We sell toys online under our own brand, and most of our returns are toys that arrive dead or are broken in the first week. We need a dancing light-up toy robot for children of three and over, at about 20 dollars retail.

1. When switched on it shuffles forward, twists at the waist, swings its arms and plays a tune, with lamps flashing in the chest and both hands. It has no remote control. On a smooth floor it covers at least 1 m a minute.
2. To fit our window box it measures at most 210 mm wide, 245 mm high and 100 mm deep, in whatever pose it stops. It weighs at most 500 g with its cells.
3. It plays for three hours on one set of ordinary household cells.
4. It passes the abuse tests of ASTM F963: a pull of 67 N along and across each limb, a twist of 0.45 N·m, and a push of 133 N on the chest. Nothing may come off or leave a sharp edge.
5. Where a limb enters the body, no gap may open to 5 mm at any point of the movement.
6. The cells lie behind a cover that needs a tool, and its fastener stays with the cover.
7. A child will hold the legs or force an arm while it runs. That must do no damage.
8. It must work straight from the box after the parcel has been tumbled and dropped from 1 m, any way up.
9. We plan 200,000 a year. Factory cost should stay under 4.80 dollars without cells. A second colour scheme should need no new tooling.

# The design

**One motor for three movements**

Three movements could have three motors. A small brushed motor draws about 0.25 A, and with sound and lamps I expect 0.35 A on average. Two more motors make that 0.85 A, or 2.6 Ah in three hours, which is more than an AA cell gives. They also cost two more gear trains. So one 130-size motor drives everything, and the movements are geared to each other.

One motor at 0.35 A needs 1.05 Ah for three hours. An AAA cell holds about that and leaves no margin. C cells weigh about 65 g each, so three would take 195 g of the 500. Two AA cells would turn the motor at two thirds of its speed and, with the gearing below, miss 1 m a minute. Three AA cells give 4.5 V and weigh 69 g.

**How it walks**

Hinged legs are the obvious choice. With a hip 75 mm up, a step of 5 mm each way tilts the boot by 4 degrees, and one of two rollers 52 mm apart lifts by 3.5 mm. I let the legs slide instead, so the soles stay flat. Two cranks half a turn apart, with pins at radius 5, work in upright grooves of two sliders. Each boot has two rubber-tyred rollers with 18-tooth ratchets, and a pawl on each lets it roll forward only. Each step loses about half a tooth, so one turn gives 4 × 5 − 2.1 = 18 mm.

The motor runs at about 9,000 rpm. An 8-tooth pinion on a 24-tooth crown wheel and three stages of 10 to 36 give 3 × 3.6³ = 140 to 1. That is 64 rpm at the crank and 1.15 m a minute.

The crank gets 0.8 mN·m × 140 × 0.58 = 65 mN·m. I allow 3 N of drag a leg, which takes 2 × 3 × 5 = 30 mN·m, and up to 10 more for waist and arms. When a child holds the legs, a spring-loaded toothed clutch on the crank shaft slips at about 90 mN·m, which still has to be tested. That limits the force on a crank pin to 18 N at mid stroke; toward the ends it can be higher.

**Waist and arms from the same crank**

A 3 mm peg on the left slider, 28.4 mm from the waist axis, works in a slot of the torso's floor and twists the torso by atan(5/28.4) = 10 degrees each way. The torso stands on a flat ring 25 across and turns on a collar of 20, with a flange over its floor against an upward pull. The floor is only 1.3 thick and could not stop tilting, so a mast on the gearbox carries a second pivot of 7 mm, 48 mm higher. A twist of 0.45 N·m puts 16 N on the peg and about 20 MPa in its root.

The arms need no further drive. A rocker on the mast stands still while the torso turns, and a lever on each arm has its ball in a slot of the rocker. The shoulder moves 4.7 mm past it, and on a lever of 18 mm that swings the arm by 15 degrees. An arm of about 26 g with its weight 45 mm down needs 5 mN·m at 26 degrees, its furthest forward. The lever's slit hub should slip on the arm at about 0.1 N·m, so a forced arm gives way there.

**A 67 N pull on a limb**

Sideways on a hand, 67 N acts 78 mm below the shoulder: 5.2 N·m. The hollow arm journal is 15 across and 11 inside at its root, a modulus of 235 mm³, so ABS sees 22 MPa. Two bearings 25 mm apart carry it.

The hip is harder, because the leg must be thin enough to leave no gap of 5 mm. The slider is a T: a web 3.3 thick and 19 wide at the hip, with a rib 4.4 wide and 3.5 high. A pull at mid boot, 45 mm below the haunch, gives 3.0 N·m on 47 mm³, or 64 MPa. ABS yields at about 40 and acetal at 65, so the sliders are die-cast zinc, which yields at about 200. Zinc is harder on the ABS guides than acetal would be, so the castings are tumbled until no flash is left, and the guides get silicone grease. Their wear is to be tested. Pulled outward, the leg leans on the edge of its slot in the pelvis with 67 × 55 / 20, or about 180 N. A wall and three ties behind the slot take this into the shell, which leans on the far side of the gear case.

**Shells, windows and shafts**

At 200,000 a year every plastic piece is injection moulded. The body shells are ABS, 1.3 thick, in front and back halves that leave the mould straight. The boots split down the middle, so that rollers, pawls and toe window drop into one half and the other closes over them. Black abdomen and forearms are mouldings of their own, not paint, so a new colour scheme needs only other granules. Lenses, visor and hand domes are polycarbonate, and gears, cranks and pawls are acetal.

The cost aim settles several things: one motor, plain holes as bearings, a board with one copper side, and one 26 mm steel pin, headed from wire, that serves as both gear shafts and all four axles. The battery contacts are soft plated steel, stamped, with separate coils to do the pressing.

The parcel decides a small piece. A pawl that rests by its weight could fall over when the box is tumbled, and the robot would then shuffle on the spot. A pin stops each pawl after 10 degrees.

**Wires, assembly and cells**

Five pairs of leads end in keyed plugs on the board behind the chest lamp. The hand leads run through the hollow journals, where the swing only twists them. The motor leads are tied to the rocker and hang slack across the waist.

The gearbox is filled from one side and closed. Cranks, rocker and legs go on, and the pelvis closes round it. The torso's back is set on the collar, arms, levers, head and board are laid in, the leads are plugged, and the chest is screwed on from behind. For service the chest comes off the same way. The cells lie across the back under a door with two tabs and one M2.5 screw. Its neck of 1.8 slides in a hole of 2.1, so it stays in the door, and it goes into a metal insert nut.

**Check against the brief**

1. Movements: met. Tune and lamps: the speaker and LEDs are in place, but the board's sound chip and transistors are still to be chosen. Speed: 1.15 m a minute by calculation on fresh cells, to be tested, but at most 1.15 × 1.2 / 1.5 = 0.92 once they sag to 1.2 V each, which is a miss. The motor needs a faster winding or a larger pinion, to be worked out under load at the voltage left after three hours of its higher current, and the switch, good for 0.5 A, must be chosen again with it. The model that follows still lacks this faster drive, which holds up its release.
2. Size: met. It stands 188 wide, 220 high and 85 deep, and is about 191 wide and 94 deep at full twist and stroke. Mass: estimated at 465 g, of which the two zinc sliders are 50, to be weighed.
3. Three hours: 1.05 Ah from AA cells, and more with the faster drive, to be tested.
4. Pull on a hand: the arm's root sees 22 MPa by calculation, but the 0.8 fillet at its step about doubles that, to ABS's yield, so it isn't shown to hold. The fillet must grow, or its peak stress be worked out, before release; the arm's bearing ribs and the ring that holds it in the forearm are to be tested. Pull on a boot: the sliders hold by calculation, the boots are to be tested. At the ends of the stroke a slider's upper spine with a modulus of 38 mm³ would see an estimated 65 MPa, which is acetal's limit, and a snapped leg is sharp. The thinner zinc one has 26 mm³ and sees at most 65 × 38 / 26 = 95 MPa, under half its yield. The lip of the pelvis slot may keep a set of up to 0.5 mm. That stays open: the lip must be stiffened, or its set worked out. Twist: the waist peg holds by calculation, the limbs are to be tested. Push on the chest: the lens's skirt sees under 2 MPa; its dome and its supports are to be tested.
5. Gaps: met at the shoulder, with 1.5 mm. At the ends of the stroke the hip leaves a corner of 3.9 by 3.1 beside the web, which lets a ball of 2 × (3.9 + 3.1 − √(2 × 3.9 × 3.1)) = 4.2 mm through. Play adds 0.1 and a bent lip 0.5, which makes 4.8. With only 0.2 to spare on an estimated set, the hip isn't shown to meet the limit until the lip is settled; it is then to be tested with a probe. A web of 3.8 with a rib of 4.5 would open to 4.9, and to 5.5 with play and a bent lip, which can trap a small finger.
6. Battery cover: met.
7. Held legs and forced arms: both slip, and both slipping torques are to be tested. Near the ends of the stroke the clutch doesn't hold the crank pin to 18 N, and what pin and groove then see has yet to be calculated.
8. Parcel: to be tested.
9. Second colour: met. Cost: not costed; parts and assembly must be added up against the 4.80 dollars before tooling is ordered. One motor, plain bearings, the shared pin and the simple board serve it, and two zinc castings and 44 tapping screws work against it.

One more weak spot is the gear train. With all play taken up, the contact ratio falls from 1.45 to an estimated 1.13, so the gear centres in the two case halves need close control.

design.py (build123d, millimetres) builds the pieces and their assembly, and ends with product, the parts list, where each made piece names the folder of its shop programs. Its other words: bodies: what moves as one, the first standing still; joins: how the copies of a body hold; joints: a tree, each at 0 in the pose drawn; stops: copies that meet at the end of a range; loops: pins that close a linkage; couples: gears, screws, belts and cables; followers: pushed along until they touch; rolls: how it runs on the floor; springs: their two ends; cables: drawn only; order: each copy with the way it comes from, and how far; show: about six seconds of the product at work; along: threaded on before the wire is fixed; yearly: how many are made in a year; spec: the ratings, loads, sizes and flows of such a product; drives: what moves each axis; tools: tool points with their payload. Part 1 of 3:

FILE: design.py
"""Dancing light-up toy robot: one motor walks the legs, twists the waist and swings the arms."""

import math
from bisect import bisect
from functools import cache
from itertools import accumulate

from build123d import *


FRONT, BACK = -1, 1  # every shell is drawn along its own Y, from the parting plane y = 0
S = "smooth"  # marks an outline point that a curve runs through; a number in its place is a corner radius
WALL, DRAFT, GAP, LEAD_IN, FAR = 1.3, 1.0, 0.15, 0.3, 60

# ---- Screwed joints: a tapping screw of 2.3 goes through the floor of a well into a post, whose tip the well centres
SCREW_D, PILOT_D, CLEAR_D, PILOT_DEEP = 2.3, 1.9, 2.6, 17
POST_D, WELL_D, WELL_BORE, WELL_FLOOR, SPIGOT = 4.6, 7.2, 4.9, 2, 1.2
LIP, LIP_PLAY = 0.6, 0.08  # at each seam the inner half of one wall stands in a rebate of the other

# ---- Skins. Rows: height, half width, depth in front, depth behind, fullness (2 is an ellipse)
HEAD_ROWS = [(154, 8, 9, 8, 2.2), (158, 12, 15, 11, 2.2), (163, 16.5, 23, 14, 2.2), (170, 21.5, 27, 18, 2.2), (178, 24.8, 29, 21.5, 2.3), (188, 26.7, 31, 24, 2.3),
             (197, 26.7, 30.5, 24, 2.3), (206, 24, 26.5, 21, 2.3), (213, 18.3, 19, 15.5, 2.3), (217, 11, 11, 9, 2.3), (218.5, 4.5, 4, 4, 2.3)]
TORSO_ROWS = [(91, 34.8, 24, 23, 2.8), (96, 35.6, 25.8, 24, 2.8), (104, 38.3, 29.5, 26, 3), (112, 43, 32.5, 27, 3.2), (123, 47.3, 36, 27.5, 3.4), (134, 49.5, 37.3, 28, 3.6),
              (144, 49, 36, 27.5, 3.6), (154, 45.5, 31, 25.5, 3.6), (162, 43, 24, 21.5, 3.6), (168, 41, 16, 15, 3.6), (171, 38, 8.5, 8, 3.6), (172, 34, 3, 3, 3.6)]
BOWL_ROWS = [(55, 12, 12, 11, 2.5), (58.5, 21.5, 18.5, 17, 2.5), (61.5, 28, 22.5, 21, 2.5), (67, 33.5, 26.5, 25, 2.6), (76, 37, 29, 28.5, 2.7), (85, 39, 30, 29.8, 2.8), (90, 39, 29, 28.8, 2.8)]
BELT_ROWS = [(52, 26, 23, 18, 2.6), (56, 30, 26.5, 22, 2.6), (63, 35, 31, 26.5, 2.6), (70, 38, 32.5, 29.5, 2.6), (80, 40.5, 33, 31.6, 2.7), (86, 41.6, 33, 32, 2.8), (90, 41.6, 32, 31, 2.8),
             (94, 38.5, 28, 27, 2.8), (97, 35, 24, 23, 2.8)]
# Rows: place along the body, from, to, depth, fullness
GUARD_ROWS = [(34, 112, 168, 22, 2.6), (42, 110, 171, 25, 2.6), (51, 110, 173.5, 27, 2.6), (60, 116, 175, 26, 2.6), (69, 132, 175, 21.5, 2.6), (76, 149, 173.5, 14.5, 2.6),
              (79.5, 160, 172, 8.5, 2.4), (81, 165, 171, 4.5, 2.2)]
BOOT_ROWS = [(2, -51, 29, 22.3, 3.8), (9, -51, 29, 22.3, 3.8), (17, -49.5, 28.5, 21.6, 3.8), (23, -43.5, 26.3, 20.4, 3.7), (28, -34.5, 23.2, 19.2, 3.6), (33, -25, 19, 17.5, 3.3),
             (38, -20, 14.5, 14.8, 2.7), (42, -16.5, 11, 12.6, 2.3), (45, -14, 8.5, 10.8, 2.2)]
SOLE_ROWS = [(0.8, -49.8, 27.8, 21.1, 3.8), (2.4, -51.5, 29.5, 22.8, 3.8), (5, -52.4, 30.4, 23.7, 3.8), (12, -52.4, 30.4, 23.7, 3.8)]
INSERT_ROWS = [(-4, -17, 17, 9.6, 2.3), (4, -18, 18, 9.8, 2.3), (12, -17.7, 17.7, 8.8, 2.3), (20, -15.5, 15.5, 6.8, 2.3), (27, -11, 11, 4.3, 2.3), (31, -6, 6, 2.4, 2.2), (32.3, -2.5, 2.5, 1.4, 2.2)]

# ---- Helmet: outlines as seen from the front (x, z); those that start on x = 0 are halves
HEAD_FLOOR, HEAD_ROOF = 157.4, 218.3
VISOR = [(0, 206, S), (9, 205.3, S), (16.5, 201.3, S), (20.2, 192), (15.5, 186.5, S), (12.8, 182), (11.3, 174.4), (0, 173, S)]
CROWN = [(0, 225), (18.5, 225), (18, 208), (15, 198), (0, 198)]
CREST = [(0, 226), (10.5, 226), (9.5, 200), (0, 200)]
TEMPLE = [(33, 207), (23, 207), (23, 198, S), (22, 189, S), (19, 180), (33, 180)]
JAW = [(0, 169.7), (15, 172), (17, 182), (34, 186.5), (34, 159.5), (0, 159.5)]
CHEEK = [(17.6, 181.7), (34, 186.1), (34, 176.5), (20, 173)]
MOUTH = [(0, 172.2), (11.8, 173.6), (15.6, 175), (16.2, 171.5), (9, 168.6), (0, 168)]
CHIN = [(0, 172), (4, 172, 1.5), (8.2, 164.3, 2), (5.2, 160.8), (0, 160.8)]
CROWN_UP, CREST_UP, TEMPLE_UP, JAW_UP, CHEEK_UP, MOUTH_UP, CHIN_UP = 0.6, 1.5, 1.2, 2, 3, 3.2, 5
HEAD_SEAM = [(-40, 40, 188, 230)]  # where the seam has its lip (x0, x1, z0, z1)
NECK_W, NECK_WALL, NECK_FLANGE, NECK_SHELF = 8, 2, (11, 153.3), (155.6, 157.1)  # a square neck keeps the head facing forward
NECK_RIBS = (11.6, 12.9, 150)  # the flanges of the shelf that holds the neck: from, to, lower edge
NECK_TROUGH = [(17.5, 157.1), (22.3, 163), (29.5, 174)]  # the walls by which that shelf hangs from the shoulders
HEAD_SCREWS = [(x, 176, SPIGOT) for x in (17.5, -17.5)]  # x, z, y of the joint
VISOR_LAND, PUSHER_D = (19.4, 192, -17), 3.6  # where the back half presses on the visor
SPEAKER_D, SPEAKER_Z, SPEAKER_Y, SPEAKER_RIM, SPEAKER_CLAMP = 27, 192, 9.5, 3, 16.3
GRILLE, GRILLE_D = [(0, 1), (4, 6), (8, 12)], 1.6  # radius and count of each ring of holes

# ---- Torso
WAIST_Z, TORSO_FLOOR, CHEST_PROUD, ABDOMEN_X = 94.2, 94.5, 1.2, 46.2
LAMP_Z, BEZEL_D, BEZEL_Y, RING_D, LENS_D, LENS_TIP = 127, 24.5, (-42, -36.5, -33.3), 19.5, 16.1, -46
RING_SEAT, RING_FLANGE = -39.5, (21.4, 1.2)
CUP_D, CUP_FLOOR, CUP_HOLE = BEZEL_D + 0.6, (-33.1, -31.6), 12  # the lens stands in this cup of the abdomen, clear of the board
YOKE = [(0, 141.6), (7, 141.6), (15, 136.3), (26, 136.3), (28.5, 132), (28.5, 120), (0, 120)]  # the abdomen goes on behind the chest
YOKE_SCREWS = [(x, 131.5, -26) for x in (21.5, -21.5)]
CUP_WEBS, CUP_WEB_FROM = (129.3, 133.3), (8, 29.6)  # they carry a push on the lens to those screws: their heights, and the x and depth at which they start
BIB = [(0, 124, S), (12, 125, S), (25, 127.7, S), (37, 133, S), (46.5, 140, S), (52, 145), (62, 145), (62, 85), (0, 85)]  # the black abdomen lies inside this
GUARD = [(33, 180), (80, 180), (80, 168.5), (71.8, 155, S), (61, 136, S), (52, 122.5), (46.7, 120.7), (46.5, 140.6), (33, 150)]
COLLAR = [(0, 176), (27, 176), (25, 168), (4, 151.5), (0, 151.5)]
CLAVICLE = [(21.5, 158.4), (42, 154.6), (42, 160.6), (29.5, 162)]
CLAVICLE_LINE, SHOULDER_RIDGE = [(26, 159), (38, 157.6)], (28.8, 32.6, 166.5, 180)
NECK_BAND = [(0, 156.8), (8.5, 157.5), (7, 155.5), (0, 154.8)]
ARM_SOCKET = (28, 3)  # the collar round each arm: its diameter, and how far it stands out of the guard
HOSE, BEAD_D, BEADS = ((6.5, 153), (18.5, 163)), 3.8, 6
INSERT_AT, INSERT_SLOPE, INSERT_LEAN, INSERT_WALL = (40, 161.3), 25, 10, 1.4
FIN_W, FIN_T = 9, 1.6  # the fin under each shoulder insert
RIBS = [[(11, 121.5), (31, 124.2), (44, 132)], [(10, 118), (31, 118.2), (44, 125)], [(8, 115), (31, 111.3), (41, 116.2)]]
FLANK_PLATES = [[(33, 126.7), (52, 138), (52, 141), (35, 130.5)], [(31.5, 119.5), (52, 130.2), (52, 134.5), (34, 124.6)], [(31.5, 112.7), (52, 122.5), (52, 127), (33.5, 118.1)],
                [(29.5, 104), (46, 106), (46, 115), (31, 109.5)], [(28, 96.8), (44, 97), (44, 104.5), (29, 102.5)]]
BELLY_PLATE = [(0, 120), (9.5, 120), (6.5, 96), (0, 96)]
ENGRAVED = [[(27.6, 110.2), (26.2, 97)]]
PANELS = [[(14, 111), (24.3, 110), (24, 106.6), (13.7, 107.4)], [(13.3, 104), (22.6, 104), (22.2, 98.5), (12.8, 98.5)]]
GROOVE, PLATE_UP = (0.7, 0.35), 0.8
INSERT_SCREW = (57, 160.5)
CHEST_SCREWS = [(x, 152, -8) for x in (38.5, -38.5)]
CHEST_WEB = ([(38.5, 153.6), (39.2, 160.8)], 9.6)  # ties the post of each chest screw to the shoulder: its line, and the depth at which it starts
ABDOMEN_SCREWS = [(s * x, z, y) for s in (1, -1) for x, z, y in ((37.5, 116, -8), (23.5, 102.5, -10))]
CHEST_SEAM, ABDOMEN_SEAM = [(29, 36, 168, 175), (71, 85, 158, 178), (48.6, 54, 118, 127)], [(30, 46, 99, 118)]
COLLAR_D, FLOOR_PAD, THRUST_D = 20, 98, 25  # the waist's lower bearing, the top of its ribs, and the flat ring on which the torso stands
PIVOT_D, PIVOT_Z, PIVOT_TOP = 7, (142.6, 143.8), 145.5  # the waist's upper bearing, on the mast

# ---- Battery bay for three AA cells (IEC R6, 14.5 x 50.5), door and switch
PACK, PACK_Y = [(0, 163), (34.5, 163, 4), (34.5, 110, 6), (29, 95.5, 3), (0, 95.5)], 31.4
CELL_PITCH, CELL_Y, CELL_LENGTH, BAY_X, BAY_FLOOR, BAY_WALL = 14.8, 21.5, 50.3, 28.9, 14.2, WALL
CELL_Z = [117 + k * CELL_PITCH for k in range(3)]
BAY = (CELL_Z[0] - CELL_PITCH / 2 - 0.2, CELL_Z[2] + CELL_PITCH / 2 + 0.2)
DOOR_X, DOOR_Z, DOOR_Y, DOOR_SCREW, DOOR_LUG, TAB_X = 31.2, (107.6, 157.8), 29.2, (12.5, 103), (8, 27.3), (23.5, 28.5)
DOOR_THREAD, DOOR_NECK, DOOR_HOLE, DOOR_WELL = (2.5, 8), (1.8, 5), 2.1, 5.4  # the captive screw's thread is driven through the door's hole once, and its neck then slides there
NUT_D, NUT_H, NUT_Y, NUT_BOSS = 3.5, 4, 24.3, 8  # a knurled M2.5 insert nut, pressed in hot from inside down to a floor, so that the driver cannot push it out
CONTACT_T, CONTACT_W, CONTACT_H, DIMPLE, TAIL, TAIL_HOLE = 0.4, 12, 14.4, (3, 1.3), (2.4, 5), (1.2, 1.3)
SPRING_D, SPRING_WIRE, SPRING_FREE = 4.8, 0.5, 9
SPRING_FITTED = 2 * (BAY_X - CONTACT_T) - DIMPLE[1] - CELL_LENGTH
SWITCH_AT, SWITCH_EARS, SWITCH_TRAVEL, SWITCH_SCREW = (-5, 24.9, 102.3), 7.5, 3, 2  # slide switch SS12F15: holes 15 apart

# ---- Board behind the chest lamp, on two posts of the back; its y runs down the chest
BOARD, BOARD_Y, BOARD_T = (38, 23), -20, 1.6
BOARD_SCREWS, LED_PITCH, LED_HOLE, PAD_PITCH, PAD_HOLE = [(15, -1), (-15, -1)], 2.54, 0.9, 2, 0.75
PADS = {"supply": (-16, 8, -90), "motor": (16, 8, 90), "speaker": (0, -8.6, 0), "left hand": (14, -8.6, 0), "right hand": (-14, -8.6, 0)}  # x, y, angle
SOCKET, SOCKET_OFF, PLUG_TOP = (5.9, 4.5, 6), 0.55, 8  # JST PH, two ways: the body, how far it lies off its pins, and the height with the plug in

# ---- Pelvis
PELVIS_FLOOR = 58
APRON = [(0, 100), (46, 100), (46, 84), (38, 82.8), (27, 76.5, S), (18, 67, S), (12.5, 58.5), (10, 55.5), (0, 55.5)]
PELVIS_SCREWS = [(s * x, z, y) for s in (1, -1) for x, z, y in ((34.6, 86, SPIGOT), (19, 65, SPIGOT))]
PELVIS_SEAM = [(34.5, 45, 70, 81), (38.6, 45, 85.5, 91), (1.5, 9, 50, 60)]
SEAT_X = (13, 14.2)  # the ribs by which the pelvis rests on the gear case
HIP_WALL, HIP_TIES, HIP_RIB_T = (27.8, 80.5), (65.5, 68.5, 71.5), 1.1  # the wall that backs each leg slot (face, top), and the heights of the ties that the slider leans on
HIP_SLOT_R = 1  # the corners at the ends of each leg slot

# ---- Gearbox: outlines and centres as seen from the side (y, z)
MODULE, SHIFT, PINION_SHIFT, BACKLASH, CENTRES = 0.5, 0.3, 0.45, 0.05, 11.6
LONG_TOOTH = 0.1  # on the wheels: the contact ratio is 1.45, and 1.13 when the play of two gears, a bearing and a socket opens the centres to 11.78
MOTOR_TEETH, CROWN_TEETH, PINION_TEETH, WHEEL_TEETH = 8, 24, 10, 36
STAGE, WHEEL_TIP = WHEEL_TEETH / PINION_TEETH, MODULE * (WHEEL_TEETH / 2 + 1 - SHIFT) + LONG_TOOTH
RATIO = CROWN_TEETH / MOTOR_TEETH * STAGE ** 3  # 140 to 1
SHAFT_D, SHAFT_LENGTH, SHAFT_CHAMFER, RUNNING_BORE, PRESS_BORE, SOCKET_BORE = 2, 26, 0.25, 2.1, 1.92, 2.05
SEAT_D, SEAT_DEEP = 1.98, 2.8  # the foot of each socket in the left half, into which a shaft is pressed: 1% of strain
CRANK_SHAFT, SHAFT_FLAT, SHAFT_COLLAR = 45.4, 0.5, (3.2, 0.8)  # its length; how far the flats lie from the axis; the collar that the clutch hub stops on
CRANK_Z, IDLER_ANGLE, THROW, CRANK_PIN = 75.2, 190, 5, 3
CROWN_AT = (0, CRANK_Z + CENTRES)
IDLER_AT = (CENTRES * math.cos(math.radians(IDLER_ANGLE)), CRANK_Z + CENTRES * math.sin(math.radians(IDLER_ANGLE)))
WHEEL_W, PINION_W, GEAR_BOSS = 2.5, 7, 0.4
GATE_DIMPLE, WHEEL_GATE, HUB_GATE, CAP_GATE = (2, 0.4), 7.3, 3.9, 2.5  # each gate's scar lies in a dimple, that far from the axis
CROWN_X, SECOND_X, THIRD_X, CLUTCH_X = -4.3, -10.5, -4.6, -0.8  # where each disc begins along its shaft
CROWN_DISC, CROWN_TOOTH, CROWN_HUB = 1.5, 1.1, (3.7, 9.6)
CROWN_FLANKS = [(5.7, 0.44, 0.24), (7, 0.8, 0.13)]  # radius, half a tooth at its root and at its tip
CLUTCH_D, CLUTCH_DISC, CLUTCH_RIDGES, RIDGE_H, SLEEVE_D, OUTPUT_W = 12, 1.5, 6, 0.8, 4.4, 3
CLUTCH_SPRING, CAP_SPIGOT = (6.2, 0.6, 5.2, 9.4), 2.5  # outside, wire, fitted, free: it slips at about 90 N mm
CASE = [(-23.2, 92, 4), (-23.2, 61.5, 11.8), (22.2, 61.5, 12), (22.2, 92, 4)]
CASE_X, CASE_WALL, CRANK_BOSS = 14.8, 1.5, 17
CRANK_X, FLAT_FROM = (CRANK_BOSS + 0.3, 21.7, 23.7), CRANK_BOSS + 0.1  # a crank's hub, disc and face; where the shaft's flats begin
CASE_SCREWS = [(y, z, SPIGOT) for y, z in ((-19.2, 88), (18.2, 88), (12.6, 68.9))]
MOTOR_Z, MOTOR_D, MOTOR_FLATS, MOTOR_CAN, MOTOR_TABS = 101, 20, 15, 25, 8
MOTOR_BOSS, MOTOR_SHAFT = 2.3, (9.4, 28.6)  # FA-130: the rear boss, and the shaft before and behind the mounting face
HOUSING_X, MAST_Y, MAST_TOP, MAST_SCREW = 9.1, 4.4, 138.6, 133.8
GUIDES, GUIDE_D, GUIDE_RIM = [(-10, 85), (10, 85)], 5.2, 4
SPONSON = [(0, 83), (4, 83), (6, 80.5), (14.5, 80.5, 2), (14.5, 91.3, 2), (0, 91.3)]  # the box on each side of the case that carries both guides
SPONSON_POCKETS, SPONSON_END = ((5.9, 13, 82, 89.8), (-4.4, 4.4, 84.5, 89.8)), 2  # where it is cored, from inside and from outside; the wall under the guides
SLIDER_X, STEM, STEM_END, STEM_RIB, RIB_T, RIB_TOP = (24, 27.3), (-8, 3), 36, 30.8, 4.4, 82
SPINE_T, SPINE_TOP, SPINE_R = 2.4, 90.5, 4.2  # the T's rib goes on between the guides, narrow for their washers and relieved round the pelvis's upper screw
SHUTTER, YOKE_DEEP, STEM_GROOVE = 9.5, 2.7, 1.6  # half the web's width at the hip, where it keeps every gap under 5; the crank pin's groove; the groove that cores the stem
HAUNCH_Z, HAUNCH_ANGLE, HAUNCH_R, TIP_BEVEL = 75, 38, 2.5, (1.8, 0.9)  # a slider's bar rises from its web and is bevelled at its tips, to clear the pelvis at the ends of the stroke
PEG_X, PEG_D = 28.4, 3
LEVER_X, LEVER_R, LEVER_HUB, BALL_D, ROCKER_T, ROCKER_W = 26.5, 18, 12, 4, 1.8, 11
FORK_SLOT, FORK_END, KEEPER = (15.5, 29.3), 31.8, (21.7, 145.6, 3)
DETENTS, DETENT_H, HUB_SLIT = (35, 145), 0.35, 1.5  # a forced arm slips at about 0.1 N m, before the lever's ball can jump its fork
TIE_Z, TIE_BAND, WIRE_D = 136.3, (2.5, 1), 0.8
TWIST = math.degrees(math.atan(THROW / PEG_X))  # 10 degrees
SWING = math.degrees(math.asin(LEVER_X * THROW / PEG_X / LEVER_R))  # 15 degrees

# ---- Arms
SHOULDER_Z, ARM_X, ARM_D, ELBOW_R, ARM_TILT, CUFF_DROP = 140, 73, 21.5, 11.5, 11, 14.3
JOURNAL_D, JOURNAL_WALL, HUB_W, INNER_RIB = 10, 2.2, 6, 29.9  # the journal's inner end, and where its bearing begins
INNER_RIB_SIZE = {FRONT: (1.2, 14), BACK: (1.5, 26)}  # thickness and height; the back's rib, braced by the bay, takes a sideways pull on the hand
ROOT_D, ROOT_WALL, ROOT_FILLET, ROOT_CONE, ARM_RIB = 15, 2, 0.8, (33, 47), (55, 56.7)
ELBOW_RIBS = [[(57.6, 6.3), (65.5, 6.3)], [(57.6, -6.3), (66.6, -6.3)], [(60.8, -11.6), (68.4, -4.8)]]  # they carry the journal into the elbow
ARM_SCREW, STUB, STUB_SEAT = (69.6, -3.4, SPIGOT), 16.5, (-16, -14.9)  # the arm reaches so far into the forearm, where a ring holds its end
ARM_SEAM, FOREARM_SEAM = [(-90, -68, -13, 20)], [(12, 20, -21.5, -10)]
BARREL = [(13.6, -9.3), (16.3, -17, S), (17.7, -26.5, S), (17.1, -37)]
CUFF_R, RIM_R, RIM_Z, DOME_FLANGE = 13, 20.7, (-38.7, -43), (19.3, -41.7, 2.1)
FOREARM_PLATE = [(0, -10.5), (2.4, -10.5), (4, -18), (7.5, -32.5), (7.5, -36.3), (0, -36.3)]
FOREARM_SHIELD = [(0, -10.8), (2.3, -10.8), (3.8, -17.5), (7.1, -31.5), (7.1, -36), (0, -36)]
SHIELD_SIDE = [(-15, -10), (-17.7, -17.5), (-19.9, -31.5), (-17.8, -37)]  # its three facets from the side (y, z)
FOREARM_BARS = [(1.5, -24.5), (2.2, -26.8), (2.9, -29.1)]  # half width, height
FOREARM_FLUTE = [(4.6, -10.2), (9.6, -10.2), (11.8, -22.5), (9.2, -25)]
BUTTON_Z, BUTTON_D, BUTTON_X, BUTTON_CAP, STUD_Z, STUD_D = -28, 11, 20.3, (7, 0.6), -4.2, 3.6
CUFF_SCREW = (0, -9, SPIGOT)  # it passes through the upper arm
FOREARM_SCREWS = [(8, -30, SPIGOT), (-8, -30, SPIGOT), CUFF_SCREW]
DOME_R, DOME_RISE, DOME_WALL = 18, 3.8, 1.3
FACETS = [(8, 16), (26, 16), (44, 12), (60, 8), (75, 5), (90, 1)]  # latitude and count of each ring
HOLDER_R, HOLDER_T, HOLDER_STEM = 17.4, 1.2, (5.6, 3.6, 6)

# ---- Boots: outlines as seen from the side (y, z)
LEG_X, SHIN_Y, SHIN_TOP, SHIN_FOOT = 28.5, -2.5, (57.2, 17.6), (40, 27.5)
SOLE_Z, SOLE_TOP = 2, 10  # the sole clears the floor by 2, and its edge is rounded
TOE_CAP = [(-60, 5.5), (-23.6, 5.5), (-30, 12.5), (-37, 18.6), (-60, 18.6)]
ANKLE_CUFF = [(-34, 34.3), (-22, 33), (-12, 25, S), (-5, 15, S), (-3, 5.5), (35, 5.5), (35, 40.7), (-34, 40.7)]
ANKLE_DISCS = [(3, 27, 21, 4), (3, 27, 16.5, 5.2), (4, 10.5, 11, 3.2)]  # y, z, diameter, height over the skin
DISC_RINGS = {1: (12.5, 10.3), 2: (8.2, 6)}  # the groove in two of them
ANKLE_PLATES = [([(-4.5, 31), (10.5, 31), (8.5, 39.5, 1.5), (-2.5, 39.5, 1.5)], 2.2), ([(-13, 29, 1), (-5, 29), (-5, 33), (-11, 33, 1)], 1.8),
                ([(6, 6), (21, 6, 2), (21, 21, 3), (6, 21)], 2.3), ([(-24, 8), (1, 8), (1, 15), (-10, 14.5), (-22, 12)], 1.05)]  # strap, tab, heel block and strake, each with its height
HEEL_PAD = [(-22, 7.5), (19, 7.5), (19, 23, 3), (6, 24, 4)]
TOE_AT, TOE_SLOPE, TOE_SEAT, TOE_BULGE = (-46, 19.5), 34, 5.5, (2, 25)  # the bulge: height over the instep, slope of its sides
TOE_WINDOW = [(0, -0.2, 0), (12.5, 0, 2.5), (15.5, 7, S), (16.5, 14, S), (15.6, 23.5, 2.8), (0, 23.7, 0)]
BOOT_SCREWS, SHIN_SCREW = [(-40, 11), (15, 22)], (-5, 44.5)
STEM_SHELF = (-10.5, 5.5, 37, 38.1)  # it holds the foot of the stem
BOOT_SEAM = [(-60, -44, 11, 16.5), (10, 40, 11, 38.5), (-20, 15, 44, 54), (-22, -8, 0, 5), (0, 14, 0, 5)]
ROLLERS, TYRE_D, TYRE_W, HUB_D = (-30, 22), 12, 4.4, 7.6  # the robot leans back 11 degrees before it falls
ROLLER_LAND, ROLLER_BORE, TYRE_GATE = (4.4, 0.4), 2.2, 4.55  # the roller's ends run on lands that stand above its gate
RATCHET, RATCHET_TEETH, RATCHET_W, RATCHET_FACE = (4.2, 5), 18, 5, 107  # root and tip radius; angle of the face that the pawl stands at
PAWL_AT, PAWL_PIN, PAWL_HUB = (6.3, 7.3), 2.2, 4.4  # from the roller's axis
PAWL_W, PAWL_TURN, PAWL_LIFT, STOP_D = 3.4, 30, 10, 2.4  # pawl and ratchet stand turned forward; a pin stops the pawl's lift
PAWL_NOSE = [(4.9, 5.9), (0.6, 6), (-0.6, 4.56), (-1.1, 4.17), (-1.9, 7.4), (5.8, 9.2)]


# ======== Shapes that the pieces are drawn with
def both(half):
    """A symmetric outline from its half, which starts and ends on x = 0."""
    whole = half + [(-p[0], *p[1:]) for p in half[-2:0:-1]]
    whole = [p for p in whole if p[0] or len(p) > 2]
    k = next(i for i, p in enumerate(whole) if S not in p)
    return whole[k:] + whole[:k]


def rect(x0, x1, z0, z1, r=0):
    return [(x, z, r) if r else (x, z) for x, z in ((x0, z0), (x1, z0), (x1, z1), (x0, z1))]


def outline(points, grow=0.0, y=0.0):
    """The closed wire through (x, z) points in the plane at y, grown outward."""
    n = len(points)
    at = [Vector(p[0], y, p[1]) for p in points]
    turn = math.copysign(1, sum(at[i - 1].X * at[i].Z - at[i].X * at[i - 1].Z for i in range(n)))
    ways = [(at[(i + 1) % n] - at[i]).normalized() for i in range(n)]
    outs = [Vector(w.Z, 0, -w.X) * turn for w in ways]
    at = [p + (outs[i - 1] + outs[i]) * (grow / (1 + outs[i - 1].dot(outs[i]))) for i, p in enumerate(at)]
    edges, run = [], []
    for i in [*range(n), 0]:
        mark = points[i][2] if len(points[i]) > 2 else 0
        if mark == S:
            run.append(at[i])
            continue
        a, b = ways[i - 1], ways[i]
        radius = mark and max(mark + grow * math.copysign(1, outs[i].dot(a)), 0.3)
        half = math.acos(max(-1, min(1, a.dot(b)))) / 2
        enter, leave = at[i] - a * (radius * math.tan(half)), at[i] + b * (radius * math.tan(half))
        if run:
            edges.append(Edge.make_spline(run + [enter]) if len(run) > 1 else Edge.make_line(run[0], enter))
            if radius:
                edges.append(Edge.make_three_point_arc(enter, at[i] + (b - a).normalized() * (radius / math.cos(half) - radius), leave))
        run = [leave]
    return Wire(edges)


def prism(points, y0, y1, grow=0.0, draft=0.0):
    """An outline drawn from y0 to y1; with draft it narrows on the way."""
    if not draft:
        return Solid.extrude(Face(outline(points, grow, y0)), (0, y1 - y0, 0))
    ends = [outline(points, grow, y0), outline(points, grow - abs(y1 - y0) * math.tan(math.radians(draft)), y1)]
    walls = Solid.make_loft(ends, ruled=True).faces()
    flat = [Face(f.outer_wire()) if all(e.length - (e @ 1 - e @ 0).length < 1e-7 for e in f.edges()) and f.is_planar else f for f in walls]
    return Solid(Shell(flat))


def stroke(points, width):
    """The outline of a line of that width through the points."""
    at = [Vector(*p) for p in points]
    ways = [(at[min(i + 1, len(at) - 1)] - at[max(i - 1, 0)]).normalized() for i in range(len(at))]
    sides = [[(p.X - k * w.Y, p.Y + k * w.X) for p, w in zip(at, ways)] for k in (width / 2, -width / 2)]
    return sides[0] + sides[1][::-1]


def rod(x, z, y0, y1, d, draft=0.0):
    """A round pin along Y, d across at y0; with draft it narrows on the way."""
    at, length = Plane((x, y0, z), x_dir=(0.6, 0, 0.8), z_dir=(0, y1 - y0, 0)), abs(y1 - y0)
    return Solid.make_cone(d / 2, d / 2 - length * math.tan(math.radians(draft)), length, at) if draft else Solid.make_cylinder(d / 2, length, at)


def block(x0, x1, y0, y1, z0, z1):
    return Solid.make_box(abs(x1 - x0), abs(y1 - y0), abs(z1 - z0), Plane((min(x0, x1), min(y0, y1), min(z0, z1))))


def turned(profile, side, at=Plane.XY):
    """The half on that side of an (r, z) profile turned about Z."""
    return at * Solid.revolve(Face(outline(profile)), 180, Axis((0, 0, 0), (0, 0, side)))


def between(z0, z1, side, depth=FAR):
    """The room on that side between two heights, with draft."""
    return prism(rect(-200, 200, z0, z1), 0, side * depth, draft=DRAFT)


def drum(r, z0, z1, side, depth=FAR):
    """Half an upright cylinder whose ends have draft, flattened at that depth."""
    return turned(rect(0, r, z0 - 1, z1 + 1), side) & between(z0, z1, side, depth)


def stud(x, z, y0, y1, d):
    """A pin from y0 whose round head ends at y1."""
    r, length = d / 2, abs(y1 - y0)
    shape = outline([(0, 0), (r + 0.03 * length, 0), (r, length - 0.6 * r, 0.7 * r), (0.3 * r, length), (0, length)])
    return Plane((x, y0, z), x_dir=(0.6, 0, 0.8), z_dir=(0, y1 - y0, 0)) * Solid.revolve(Face(shape), 360, Axis.Z)


def section(z, x0, x1, depth, n, slope, side):
    """Half a superellipse at height z, leaning in from the parting by slope; it starts a little past the parting."""
    past, x, half = 0.4, (x0 + x1) / 2, (x1 - x0) / 2
    lean, turns = min(slope * depth, 0.5 * half), [k * math.pi / 400 for k in range(401)]
    rise = [math.sin(t) ** (2 / n) if 0 < k < 400 else 0 for k, t in enumerate(turns)]
    fine = [Vector(x + (half - lean * r) * math.copysign(abs(math.cos(t)) ** (2 / n), math.cos(t)), side * ((depth + past) * r - past), z) for t, r in zip(turns, rise)]
    run = [0, *accumulate((b - a).length for a, b in zip(fine, fine[1:]))]
    spots = [(bisect(run, s := run[-1] * k / 16) - 1, s) for k in range(1, 16)]
    points = [fine[0], *(fine[i] + (fine[i + 1] - fine[i]) * ((s - run[i]) / (run[i + 1] - run[i])) for i, s in spots), fine[-1]]
    ways = [Vector(-lean, way * side * depth, 0).normalized() * (run[-1] / 16) for way in (1, -1)]
    return Wire([Edge.make_spline(points, ways, parameters=list(range(17)), scale=False), Edge.make_line(fine[-1], fine[0])])


def even(rows, grow, count=22):
    """Rows at even steps on curves that never overshoot the given ones, moved outward by grow."""
    steps = [math.hypot(b[0] - a[0], max(abs(v - u) for u, v in zip(a[1:4], b[1:4]))) for a, b in zip(rows, rows[1:])]
    rates = [[(v - u) / h for u, v in zip(a, b)] for a, b, h in zip(rows, rows[1:], steps)]
    slopes = [rates[0], *([2 * p * q / (p + q) if p * q > 0 else 0 for p, q in zip(a, b)] for a, b in zip(rates, rates[1:])), rates[-1]]
    fine = []
    for i in range(count):
        s, k = i * sum(steps) / (count - 1), 0
        while k < len(steps) - 1 and s > steps[k]:
            s, k = s - steps[k], k + 1
        t, h = s / steps[k], steps[k]
        fine.append([(1 + 2 * t) * (1 - t) ** 2 * a + t * (1 - t) ** 2 * h * p + t * t * (3 - 2 * t) * b + t * t * (t - 1) * h * q for a, b, p, q in zip(rows[k], rows[k + 1], slopes[k], slopes[k + 1])])
    out = []
    for i, row in enumerate(fine):
        a, b = fine[max(i - 1, 0)], fine[min(i + 1, count - 1)]
        flare = [way * (b[j] - a[j]) / (b[0] - a[0]) for j, way in ((1, -1), (2, 1), (3, 1))]
        lift = -(mean := sum(flare) / 3) / math.hypot(1, mean)
        wider = [grow * (math.hypot(1, f) + f * lift) for f in flare]
        out.append((row[0] + grow * lift, row[1] - wider[0], row[2] + wider[1], row[3] + wider[2], row[4], min(math.hypot(1, max(map(abs, flare[:2]))), 4)))
    return out


def skin(rows, side, grow=0.0, floor=-50, roof=300, draft=1.5):
    """The solid half on that side of a body lofted along Z through rows (z, x0, x1, depth, n), between a drafted floor and roof."""
    loft = Solid.make_loft([section(*r[:5], math.tan(math.radians(draft)) * r[5], side) for r in even(rows, grow)])
    return loft & between(floor, roof, side)


def centred(rows, side, proud=0.0):
    return [(z, -w, w, (front + proud if side == FRONT else back), n) for z, w, front, back, n in rows]


def patch(body, outlines, side, draft=0.5):
    """What lies of a body inside the outlines: a raised plate."""
    return [s for points in outlines for s in (body & prism(points, -side, side * FAR * 0.75, draft=draft)).solids()]


def score(under, outlines, side, start=2, draft=0.5):
    """What lies outside a body within the outlines: a groove or recess."""
    return [s for points in outlines for s in (prism(points, side * start, side * FAR * 0.75, draft=-draft) - under).solids()]


def mirrored(*shapes):
    return [*shapes, *(shape.mirror(Plane.YZ) for shape in shapes)]


def join(*shapes):
    add(list(shapes), clean=False)


def keep(shape):
    add(shape, clean=False, mode=Mode.INTERSECT)


def cut(*shapes):
    add(list(shapes), clean=False, mode=Mode.SUBTRACT)


# ======== Screw bosses
def pilot(x, z, y0, y1, d=PILOT_D):
    return rod(x, z, y0, y1, d, 0.5)


def posts(sites, side, hole=PILOT_D):
    """Posts with their pilot holes, from each joint to the wall on that side."""
    return [rod(x, z, y, y + side * FAR, POST_D, -0.5) - pilot(x, z, y - side, y + side * PILOT_DEEP, hole) for x, z, y in sites]


def socket(x, z, side, mouth, end, d):
    """The hole for a shaft, d across at its end, with a funnel at its mouth."""
    wide = d + 2 * (end - mouth) * math.tan(math.radians(0.5))
    return rod(x, z, side * end, side * (mouth - 0.1), d, -0.5) + rod(x, z, side * (mouth - 0.1), side * (mouth + LEAD_IN + 0.2), wide + 2 * LEAD_IN + 0.2, 45)


def wells(sites, side, spigot=SPIGOT):
    return [rod(x, z, y - side * spigot, y + side * FAR, WELL_D, -0.5) for x, z, y in sites]


def well_holes(sites, side, spigot=SPIGOT):
    holes = [rod(x, z, y + side * WELL_FLOOR, y + side * FAR, WELL_BORE, -0.5) + rod(x, z, y - side * 2, y + side * 3, CLEAR_D) for x, z, y in sites]
    return [hole + rod(x, z, y, y - side * 2.5, POST_D + 0.15, -2) if spigot else hole for hole, (x, z, y) in zip(holes, sites)]


def hollow(room, fittings, side, reach=SPIGOT):
    """Hollows the half shell by its room, leaving the fittings standing; those that reach so far past the parting stand out."""
    for group in fittings:
        room = room - group
    cut(room)
    beyond = block(-200, 200, 0, -side * FAR, -100, 300)
    crossing = [f & beyond for group in fittings for f in group if min(side * v.Y for v in f.vertices()) <= 0.01 - reach]
    if crossing:
        join(*crossing)


def seam(body, runs, outer, inner, y0, y1, more=0.0):
    """What lies between two depths under the rim of a body, within the runs (x0, x1, z0, z1), drawn from y0 to y1."""
    ring, core = ([f for f in body(BACK, -depth).faces() if abs(f.center().Y) < 1e-4] for depth in (outer, inner))
    faces = (Sketch(ring) - core) & Sketch([Face(outline(rect(*run), more)) for run in runs])
    return [Solid.extrude(face.translate((0, y0, 0)), (0, y1 - y0, 0)) for face in faces.faces()]


def step_seam(body, runs, side):
    """The lip on the back half, or its rebate in the front half."""
    if side == BACK:
        join(*seam(body, runs, (WALL + LIP_PLAY) / 2, WALL - 0.05, 0.2, -LIP))
    else:
        cut(*seam(body, runs, (WALL - LIP_PLAY) / 2, WALL + 0.3, 0.2, -LIP - 0.1, 0.2))


def either(*runs):
    return [*runs, *((-x1, -x0, z0, z1) for x0, x1, z0, z1 in runs)]


def rib(points, side, start=-1.0):
    """A rib that grows thicker toward the wall."""
    return prism(points, side * start, side * FAR, draft=-0.5)


def notch(points, side, depth):
    """A notch from the parting, with draft."""
    return prism(points, -side, side * depth, draft=0.5)


def spindle(profile, at):
    """An (r, z) profile turned right round the plane's normal."""
    return at * Solid.revolve(Face(outline(profile)), 360, Axis.Z)


def along_x(z, way=1):
    return Plane((0, 0, z), x_dir=(0, 0, 1), z_dir=(way, 0, 0))


# ======== Head
@cache
def head_skin(side, grow=0.0):
    return skin(centred(HEAD_ROWS, side), side, grow, floor=HEAD_FLOOR - grow * (1 if grow < 0 else 0.01), roof=HEAD_ROOF + 0.95 * grow)


def neck(side, inset=0.0):
    (wide, low), w = NECK_FLANGE, NECK_W
    if inset:
        return prism(rect(inset - w, w - inset, low - 5, HEAD_FLOOR + 3), -side, side * (w - inset), draft=DRAFT)
    under = NECK_SHELF[0] - GAP
    return prism(both([(0, HEAD_FLOOR + 1), (w, HEAD_FLOOR + 1), (w, under), (wide, under), (wide, low), (0, low)]), 0, side * w, draft=DRAFT)


def helmet(side):
    """The helmet's outside: crown, crest, temple plates, jaw guard, neck and cheek plates."""
    join(head_skin(side))
    join(*patch(head_skin(side, CROWN_UP), [both(CROWN)], side), *mirrored(*patch(head_skin(side, TEMPLE_UP), [TEMPLE], side)))
    join(*patch(head_skin(side, CREST_UP), [both(CREST)], side), *patch(head_skin(side, JAW_UP), [both(JAW)], side), neck(side))
    join(*mirrored(*patch(head_skin(side, CHEEK_UP), [CHEEK], side)))


def helmet_room(side):
    """The inside follows the skin and is cored out behind the jaw guard."""
    return head_skin(side, -WALL) + (head_skin(side, JAW_UP - WALL - 0.2) & prism(both(JAW), -side, side * 40, -WALL - 0.3, 0.5))


def visor_opening(grow=0.0):
    return prism(both(VISOR), -10, -36, grow + 0.1, 0.5)


def make_helmet_front():
    with BuildPart() as part:
        helmet(FRONT)
        join(*patch(head_skin(FRONT, MOUTH_UP), [both(MOUTH)], FRONT))
        join(head_skin(FRONT, CHIN_UP) & prism(both(CHIN), -18, -36, 0.3, 6))
        hollow(helmet_room(FRONT), [posts(HEAD_SCREWS, FRONT)], FRONT)
        cut(visor_opening(), neck(FRONT, NECK_WALL), head_skin(FRONT, CHIN_UP - 2) & prism(both(CHIN), -15, -33, -1.2, 6))
        step_seam(head_skin, HEAD_SEAM, FRONT)
    return part.part


def make_helmet_back():
    x, z, y = VISOR_LAND
    with BuildPart() as part:
        helmet(BACK)
        seat = rod(0, SPEAKER_Z, SPEAKER_Y + 0.1, FAR, SPEAKER_D + 3.2, -DRAFT) - rod(0, SPEAKER_Z, SPEAKER_Y + SPEAKER_RIM, 0, SPEAKER_D + 0.1, -2)
        seat -= rod(0, SPEAKER_Z, SPEAKER_Y, FAR, SPEAKER_D - 1.6, DRAFT)
        clamps = posts([(0, SPEAKER_Z + s * SPEAKER_CLAMP, SPEAKER_Y) for s in (1, -1)], BACK)
        pushers = [rod(s * x, z, y + 0.05, FAR, PUSHER_D, -0.5) for s in (1, -1)]
        webs = mirrored(rib(rect(x, 32, z - 0.55, z + 0.55), BACK))
        hollow(helmet_room(BACK), [[seat, *webs], clamps + wells(HEAD_SCREWS, BACK) + pushers], BACK)
        grille = [rod(r * math.cos(2 * math.pi * k / n), SPEAKER_Z + r * math.sin(2 * math.pi * k / n), 15, FAR, GRILLE_D) for r, n in GRILLE for k in range(n)]
        cut(*well_holes(HEAD_SCREWS, BACK), *grille, neck(BACK, NECK_WALL))
        step_seam(head_skin, HEAD_SEAM, BACK)
    return part.part


def make_visor():
    x, z, y = VISOR_LAND
    with BuildPart() as part:
        join(head_skin(FRONT, 0.2) & visor_opening(-GAP))
        join(head_skin(FRONT, -WALL - 0.1) & prism(both(VISOR), -11, -FAR, 1.7, 0.5))  # the flange behind the helmet
        lands = [rod(s * x, z, -5, -FAR, 3.2) for s in (1, -1)]
        cut(head_skin(FRONT, -WALL - 1.4) - lands)
        cut(head_skin(FRONT, -1.3) & prism(both(VISOR), -9, -FAR, -1.9, 0.5))
        cut(block(-FAR, FAR, y, 1, 150, 230))
    return part.part


# ======== Torso
INSERT_PLANE = Pos(INSERT_AT[0], 0, INSERT_AT[1]) * Rot(0, 90 - INSERT_SLOPE, 0) * Rot(0, 0, -90)  # the shoulder insert's own frame: -Y points up from the guard
HEAD_ROOM = CHEEK_UP + 0.3


@cache
def torso_skin(side, grow=0.0, proud=0.0):
    return skin(centred(TORSO_ROWS, side, proud), side, grow, floor=TORSO_FLOOR - grow)


def depth_at(rows, x, z):
    """How far the skin through these rows stands from the parting at (x, z)."""
    a, b = next((a, b) for a, b in zip(rows, rows[1:]) if b[0] >= z)
    _, _, w, depth, n = (u + (v - u) * (z - a[0]) / (b[0] - a[0]) for u, v in zip(a, b))
    return depth * (1 - (abs(x) / w) ** n) ** (1 / n)


def insert_notches(side, grow=0.0):
    """The V in the top of each shoulder guard in which the dark insert lies."""
    (x, z), a, b = INSERT_AT, math.radians(INSERT_SLOPE), math.radians(INSERT_LEAN)
    return mirrored(prism([(x, z), (x + 45 * math.cos(a), z + 45 * math.sin(a)), (x - 25 * math.sin(b), z + 25 * math.cos(b))], -side, side * FAR, grow, -DRAFT))


@cache
def guards(side, grow=0.0):
    body = Plane((0, 0, 0), x_dir=(0, 0, 1), z_dir=(1, 0, 0)) * skin(GUARD_ROWS, -side, grow)
    return mirrored(body & prism(GUARD, -side, side * 36, grow, DRAFT))


@cache
def upper_body(side, grow):
    """Chest or back with both guards, less the wall or a part of it."""
    body = torso_skin(side, grow, CHEST_PROUD * (side == FRONT)) + guards(side, grow)
    if side == BACK:
        body += prism(both(PACK), 8, PACK_Y + grow, grow, 2)
    return body - insert_notches(side, -grow)


def arm_holes(more=0.0):
    """The opening for each arm in its guard, and the bores of both bearings; the outer one is chamfered for the journal's fillet."""
    thin, root, r, x = JOURNAL_D / 2 + GAP + more, ROOT_D / 2 + GAP + more, ARM_D / 2 + 1.5 + more, ARM_RIB[1] - more
    profile = [(0, INNER_RIB - 1), (thin, INNER_RIB - 1), (thin, ROOT_CONE[0]), (root + 0.5, ROOT_CONE[1] - 6), (root + 0.5, ARM_RIB[0] - 3), (root, ARM_RIB[0] - 2),
               (root, x - 0.35), (root + 0.4, x + 0.05), (r, x + 0.2), (r, 95), (0, 95)]
    return [spindle(profile, along_x(SHOULDER_Z, way)) for way in (1, -1)]


def fin_slots(more=0.0):
    along, t, w = fin_place()[0], FIN_T / 2 + 0.2 + more, FIN_W / 2 + 0.4 + more
    return mirrored(INSERT_PLANE * block(-t, t, -3, 2.6, along - w, along + w))


def fin_place():
    """The screw in the insert's own frame: along the slope, and under it."""
    at = (INSERT_PLANE.inverse() * Pos(INSERT_SCREW[0], 0, INSERT_SCREW[1])).position
    return at.Z, at.Y


def insert_sites(side):
    return [(s * INSERT_SCREW[0], INSERT_SCREW[1], side * (FIN_T / 2 + 0.05)) for s in (1, -1)]


def shoulder_ribs(side):
    """Two bearing ribs for each arm and the inner wall of its guard, the shelf that holds the neck, and the shelf with its web that holds the waist's pivot."""
    thick, high = INNER_RIB_SIZE[side]
    inner = rib(rect(INNER_RIB, INNER_RIB + thick, SHOULDER_Z - high / 2, SHOULDER_Z + high / 2), side)
    outer = rib(rect(ARM_RIB[0], ARM_RIB[1] + 0.25, 119, SHOULDER_Z + 14.5), side)
    guard_wall = rib(rect(ABDOMEN_X + 0.4, ABDOMEN_X + 1.9, 119, SHOULDER_Z + 3), side)
    (x0, x1, low), (under, top), half = NECK_RIBS, NECK_SHELF, PIVOT_D / 2 + 2.6
    back = [(x + WALL, z - 0.5) for x, z in NECK_TROUGH[:0:-1]] + [(NECK_TROUGH[0][0] + 0.7, under)]
    pivot = rib(rect(-half, half, *PIVOT_Z), side) - Solid.make_cylinder(PIVOT_D / 2 + 0.1, FAR, Plane((0, 0, SHOULDER_Z), x_dir=(0, -side, 0)))
    if side == FRONT:
        pivot += rib(rect(-0.5, 0.5, PIVOT_Z[0] + 0.5, PIVOT_Z[1] + 3), side, half)
    return [*mirrored(inner, guard_wall, outer), pivot, rib(both([(0, top), *NECK_TROUGH, *back, (x1, under), (x1, low), (x0, low), (x0, under), (0, under)]), side)]


def shoulder_trim(side):
    """The ridge on each shoulder, and the collar round each arm."""
    (d, high), proud = ARM_SOCKET, CHEST_PROUD * (side == FRONT)
    collar = Solid.make_cylinder(d / 2, FAR, along_x(SHOULDER_Z).offset(ARM_RIB[0] + 0.5)) & prism(GUARD, 0, side * d, high, DRAFT)
    return mirrored(*patch(torso_skin(side, PLATE_UP, proud), [rect(*SHOULDER_RIDGE)], side), collar)


def thrust_pad(side):
    """The flat ring under the floor, on which the torso turns."""
    return turned(rect(0, THRUST_D / 2, TORSO_FLOOR, TORSO_FLOOR + 0.8), side)


def neck_notch(side):
    return block(-NECK_W - GAP, NECK_W + GAP, -side, side * (NECK_W + GAP), NECK_SHELF[0] - 1, NECK_SHELF[1] + 1)


def floor_ribs(side):
    """Three ribs on the floor, under the flange of the waist collar."""
    return [rib(rect(x - 0.6, x + 0.6, TORSO_FLOOR, FLOOR_PAD), side) for x in (0, COLLAR_D / 2 + 0.6, -COLLAR_D / 2 - 0.6)]

def waist_holes(more=0.0):
    """The bore round the collar, and the slot that the left leg's peg drives."""
    slot = block(PEG_X - 2.2 - more, PEG_X + 2.6 + more, -PEG_D / 2 - 0.1 - more, PEG_D / 2 + 0.1 + more, TORSO_FLOOR - 3, FLOOR_PAD)
    return [Solid.make_cylinder(COLLAR_D / 2 + GAP + more, 9, Plane((0, 0, TORSO_FLOOR - 3))), slot]


def bezel(grow=0.0):
    front, widest, rear = BEZEL_Y
    r = BEZEL_D / 2 + grow
    return spindle([(0, -rear), (r, -rear), (r + 0.15, -widest), (r, -front, 1), (0, -front)], Plane((0, 0, LAMP_Z), x_dir=(0, 0, -1), z_dir=(0, -1, 0)))


def board_sites():
    return [(x, LAMP_Z - y, BOARD_Y + BOARD_T) for x, y in BOARD_SCREWS]


def make_chest():
    rows = centred(TORSO_ROWS, FRONT, CHEST_PROUD)
    (x0, z0), (x1, z1) = HOSE
    beads = [(x0 + (x1 - x0) * k / (BEADS - 1), z0 + (z1 - z0) * k / (BEADS - 1)) for k in range(BEADS)]
    with BuildPart() as part:
        join(torso_skin(FRONT, 0, CHEST_PROUD))
        join(*mirrored(*patch(torso_skin(FRONT, PLATE_UP, CHEST_PROUD), [CLAVICLE], FRONT)))
        cut(*score(torso_skin(FRONT, -GROOVE[1], CHEST_PROUD), [both(COLLAR)], FRONT, -1), prism(both(BIB), 1, -FAR))
        cut(*mirrored(*score(torso_skin(FRONT, PLATE_UP - GROOVE[1], CHEST_PROUD), [stroke(CLAVICLE_LINE, GROOVE[0])], FRONT)))
        join(*guards(FRONT), *mirrored(*(stud(x, z, 5 - depth_at(rows, x, z), -1.6 - depth_at(rows, x, z), BEAD_D) for x, z in beads)))
        join(*shoulder_trim(FRONT), *patch(torso_skin(FRONT, PLATE_UP - GROOVE[1], CHEST_PROUD), [both(NECK_BAND)], FRONT))
        cut(*insert_notches(FRONT))
        keepers = mirrored(rod(KEEPER[0], KEEPER[1], -1, -FAR, KEEPER[2], -0.5))  # they keep the arm levers on their journals
        webs = mirrored(rib(stroke(CHEST_WEB[0], 1.1), FRONT, CHEST_WEB[1]))
        yoke_posts = posts([(x, z, y - WELL_FLOOR) for x, z, y in YOKE_SCREWS], FRONT)
        hollow(upper_body(FRONT, -WALL), [webs, shoulder_ribs(FRONT) + keepers + yoke_posts + posts(CHEST_SCREWS + insert_sites(FRONT), FRONT)], FRONT)
        join(bezel())
        cut(rod(0, LAMP_Z, -30, RING_SEAT, RING_FLANGE[0] + 0.4, 0.5) + rod(0, LAMP_Z, -35, -FAR, RING_D + 0.2))
        cut(head_skin(FRONT, HEAD_ROOM))
        cut(*arm_holes(), *fin_slots(), neck_notch(FRONT))
        step_seam(upper_body, either(*CHEST_SEAM), FRONT)
    return part.part


def abdomen_body(grow):
    return torso_skin(FRONT, grow) & prism(rect(-ABDOMEN_X, ABDOMEN_X, 80, 160), 1, -FAR, grow, 0.5)


def journal_notches(more=0.0):
    return Solid.make_cylinder(ROOT_D / 2 + 0.8 + more, 120, along_x(SHOULDER_Z).offset(-60))


def lens_cup(grow=0.0):
    """The room that the bezel stands in, grown toward the cup's outside."""
    return rod(0, LAMP_Z, CUP_FLOOR[0] + grow * (CUP_FLOOR[1] - CUP_FLOOR[0]) / WALL, -FAR, CUP_D + 2 * grow, -0.5)


def make_abdomen():
    with BuildPart() as part:
        join(torso_skin(FRONT))
        cut(*mirrored(*score(torso_skin(FRONT, -GROOVE[1]), [stroke(line, GROOVE[0]) for line in RIBS + ENGRAVED] + PANELS, FRONT)))
        join(*mirrored(*patch(torso_skin(FRONT, PLATE_UP), FLANK_PLATES, FRONT)), *patch(torso_skin(FRONT, PLATE_UP), [both(BELLY_PLATE)], FRONT))
        keep(prism(rect(-ABDOMEN_X, ABDOMEN_X, 80, 160), 1, -FAR, draft=0.5))
        keep(prism(both(BIB), 1, -FAR, -GAP, 0.5))
        join(*patch(torso_skin(FRONT, -GROOVE[1] - 0.02), [both(YOKE)], FRONT), thrust_pad(FRONT))
        webs = mirrored(*(rib(rect(CUP_WEB_FROM[0], YOKE_SCREWS[0][0], z - 0.6, z + 0.6), FRONT, CUP_WEB_FROM[1]) for z in CUP_WEBS))
        hollow(abdomen_body(-WALL), [webs, posts(ABDOMEN_SCREWS, FRONT) + floor_ribs(FRONT) + wells(YOKE_SCREWS, FRONT, 0) + [lens_cup(WALL)]], FRONT)
        cut(lens_cup() + rod(0, LAMP_Z, -20, -FAR, CUP_HOLE), *well_holes(YOKE_SCREWS, FRONT, 0), journal_notches(), *waist_holes())
        step_seam(upper_body, either(*ABDOMEN_SEAM), FRONT)
    return part.part


def door_outline():
    return rect(-DOOR_X, DOOR_X, *DOOR_Z, 2)


def bay_outline():
    return rect(-BAY_X, BAY_X, *BAY)


def tab_slots(more=0.0):
    return mirrored(block(TAB_X[0] - 0.3 - more, TAB_X[1] + 0.3 + more, DOOR_Y - 3, DOOR_Y + 1.15 + more, DOOR_Z[1] - 1.5 - more, DOOR_Z[1] + 2.1 + more))


def contact_z(end):
    """At the +x end the lower two cells are bridged, at the -x end the upper two: (middle, length) of the bridge and of the terminal."""
    (a, b), single = (CELL_Z[:2], CELL_Z[2]) if end > 0 else (CELL_Z[1:], CELL_Z[0])
    return ((a + b) / 2, CONTACT_W + CELL_PITCH), (single, CONTACT_W)


def bay():
    """Room for the cells, with a T slot at each end for the contacts and a way through the floor for each one's tail."""
    def pocket(x0, x1, z0, z1, floor=BAY_FLOOR):
        return prism(rect(min(x0, x1), max(x0, x1), z0, z1), floor, PACK_Y, draft=-0.5)
    room = pocket(2.4 - BAY_X, BAY_X - 2.4, *BAY) - [prism(rect(-20, 20, z - 0.8, z + 0.8), BAY_FLOOR - 1, BAY_FLOOR + 3.5, draft=3) for z in (CELL_Z[0] + CELL_PITCH / 2, CELL_Z[1] + CELL_PITCH / 2)]
    for end in (1, -1):
        room += [pocket(end * 25, end * (BAY_X - 0.5), z - 4, z + 4) for z in CELL_Z]
        room += [pocket(end * (BAY_X - 1.05), end * BAY_X, z - long / 2, z + long / 2) for z, long in contact_z(end)]
        room += [block(end * (BAY_X - 1.3), end * (BAY_X - 0.01), BAY_FLOOR - 3, BAY_FLOOR + 1, z - TAIL[0] / 2 - 0.3, z + TAIL[0] / 2 + 0.3) for z, _ in contact_z(end)]
    return room


def nut_pocket():
    """The hole that the nut's knurl melts into, and the way for the door's screw."""
    return socket(*DOOR_SCREW, BACK, NUT_Y - NUT_H, NUT_Y, NUT_D - 0.06) + rod(*DOOR_SCREW, NUT_Y - 1, DOOR_Y, DOOR_THREAD[0] + 0.4)


def make_back():
    sx, sy, sz = SWITCH_AT
    (dx, dz), (lug_d, lug_y) = DOOR_SCREW, DOOR_LUG
    sites = CHEST_SCREWS + ABDOMEN_SCREWS
    with BuildPart() as part:
        join(upper_body(BACK, 0))
        join(*shoulder_trim(BACK), thrust_pad(BACK))
        box = prism(bay_outline(), BAY_FLOOR - BAY_WALL, FAR, BAY_WALL, -0.5) + prism(door_outline(), DOOR_Y - BAY_WALL, FAR, BAY_WALL + GAP)
        box += [rod(dx, dz, lug_y - BAY_WALL, FAR, lug_d + 0.3 + 2 * BAY_WALL, -0.5), rod(dx, dz, NUT_Y - NUT_H, lug_y - 0.5, NUT_BOSS, -0.5)]
        switch_posts = posts([(sx + s * SWITCH_EARS, sz, sy) for s in (1, -1)], BACK, 0.8 * SWITCH_SCREW)
        board_posts = [rod(x, z, y, BAY_FLOOR - 0.5, POST_D - 0.4, -0.5) - pilot(x, z, y - 1, y + PILOT_DEEP) for x, z, y in board_sites()]
        hollow(upper_body(BACK, -WALL), [shoulder_ribs(BACK) + floor_ribs(BACK), [box], wells(sites, BACK) + wells(insert_sites(BACK), BACK, 0) + switch_posts + board_posts], BACK)
        cut(bay() + prism(door_outline(), DOOR_Y, FAR, GAP) + rod(dx, dz, lug_y, FAR, lug_d + 0.3) + block(dx - lug_d / 2 - 0.3, dx + lug_d / 2 + 0.3, DOOR_Y, FAR, dz, DOOR_Z[0] + 1))
        knob_slot = block(sx - 1.9 - SWITCH_TRAVEL / 2, sx + 1.9 + SWITCH_TRAVEL / 2, sy, FAR, sz - 1.9, sz + 1.9)
        cut(*tab_slots(), knob_slot, nut_pocket(), *well_holes(sites, BACK), *well_holes(insert_sites(BACK), BACK, 0))
        cut(head_skin(BACK, HEAD_ROOM))
        cut(*arm_holes(), *fin_slots(), neck_notch(BACK), *waist_holes())
        step_seam(upper_body, either(*CHEST_SEAM, *ABDOMEN_SEAM), BACK)
    return part.part


def make_battery_door():
    (dx, dz), (lug_d, lug_y), top = DOOR_SCREW, DOOR_LUG, DOOR_Z[1]
    with BuildPart() as part:
        join(prism(door_outline(), DOOR_Y, PACK_Y))
        join(block(dx - lug_d / 2 - 0.1, dx + lug_d / 2 + 0.1, DOOR_Y, PACK_Y, dz, DOOR_Z[0] + 1), rod(dx, dz, lug_y, PACK_Y, lug_d))
        join(*mirrored(block(*TAB_X, DOOR_Y - 0.25, DOOR_Y + 1, top - 1, top + 1.8)))
        cut(*(block(x0, x1, 0, PACK_Y - WALL, DOOR_Z[0] + 13, top - 4) for x0, x1 in ((-28, -13), (-11, 11), (13, 28))))  # cored out between two ribs that hold the cells down
        cut(rod(dx, dz, lug_y + WELL_FLOOR, FAR, DOOR_WELL), rod(dx, dz, 0, FAR, DOOR_HOLE))
        cut(*(block(-9, 9, PACK_Y - 0.4, FAR, z, z + 1.5) for z in (DOOR_Z[0] + 3, DOOR_Z[0] + 6, DOOR_Z[0] + 9)))  # thumb grip
    return part.part


def insert_end(grow=0.0):
    """What lies beyond the insert's inner end, in its own frame."""
    return INSERT_PLANE.inverse() * Pos(INSERT_AT[0], 0, INSERT_AT[1]) * Rot(0, -INSERT_LEAN, 0) * block(-30, GAP + grow, -40, 40, -20, 30)


def make_shoulder_insert():
    along, under = fin_place()
    with BuildPart() as part:
        join(skin(INSERT_ROWS, FRONT))
        cut(skin(INSERT_ROWS[:-2], FRONT, -INSERT_WALL) - insert_end(INSERT_WALL + 0.4))
        cut(insert_end())
        top = -depth_at(INSERT_ROWS, 0, along + FIN_W / 2) + 0.7
        fin = prism(rect(-FIN_T / 2, FIN_T / 2, along - FIN_W / 2, along + FIN_W / 2), under + 3.6, top - 5, draft=-0.5)
        join(fin & (skin(INSERT_ROWS, FRONT, -INSERT_WALL / 2) + block(-5, 5, -2, 20, along - 6, along + 6)))
        cut(Solid.make_cylinder(CLEAR_D / 2, 6, Plane((-3, under, along), z_dir=(1, 0, 0))))
    return part.part


def make_lens_ring():
    r, (flange, thick), high = RING_D / 2, RING_FLANGE, RING_SEAT - BEZEL_Y[0] + 0.5
    with BuildPart() as part:
        with BuildSketch(Plane.XZ) as profile:
            Polygon((LENS_D / 2 + 0.2, -thick), (flange / 2, -thick), (flange / 2, 0), (r + 0.04, 0), (r - 0.04, high), (LENS_D / 2 + 0.26, high), align=None)
            fillet(profile.vertices().group_by(Axis.Y)[-1], 0.5)
        revolve(axis=Axis.Z)
    return part.part


def make_chest_lens():
    r, seat = LENS_D / 2, -RING_FLANGE[1]
    edge, tip, foot = RING_SEAT - BEZEL_Y[0], RING_SEAT - LENS_TIP, RING_SEAT - CUP_FLOOR[0]
    with BuildPart() as part:
        with BuildSketch(Plane.XZ):
            with BuildLine():
                Polyline((r, edge), (r + 0.06, seat), (r + 1.9, seat), (r + 2.05, foot), (r + 0.5, foot), (r + 0.3, seat - 1.5), (r - 1.5, seat - 1.5), (r - 1.6, edge - 0.6))  # the skirt stands in the abdomen's cup
                TangentArc((0, tip - 1.6), (r - 1.6, edge - 0.6), tangent=(1, 0))
                Line((0, tip - 1.6), (0, tip))
                TangentArc((0, tip), (r, edge), tangent=(1, 0))
            make_face()
        revolve(axis=Axis.Z)
    return part.part


# ======== Pelvis
@cache
def pelvis_body(side, grow=0.0):
    belt = skin(centred(BELT_ROWS, side), side, grow, roof=WAIST_Z + grow) & prism(both(APRON), -side, side * 40, grow, DRAFT)
    return belt + skin(centred(BOWL_ROWS, side), side, grow, floor=PELVIS_FLOOR - grow, roof=87)


SIDEWAYS = Rot(0, 0, 90)  # boots, sliders and gearbox are drawn from the side: their X is the robot's Y, their -Y its left


HIP_SLOT_END = THROW + 0.4 + SHUTTER + HIP_SLOT_R / 2
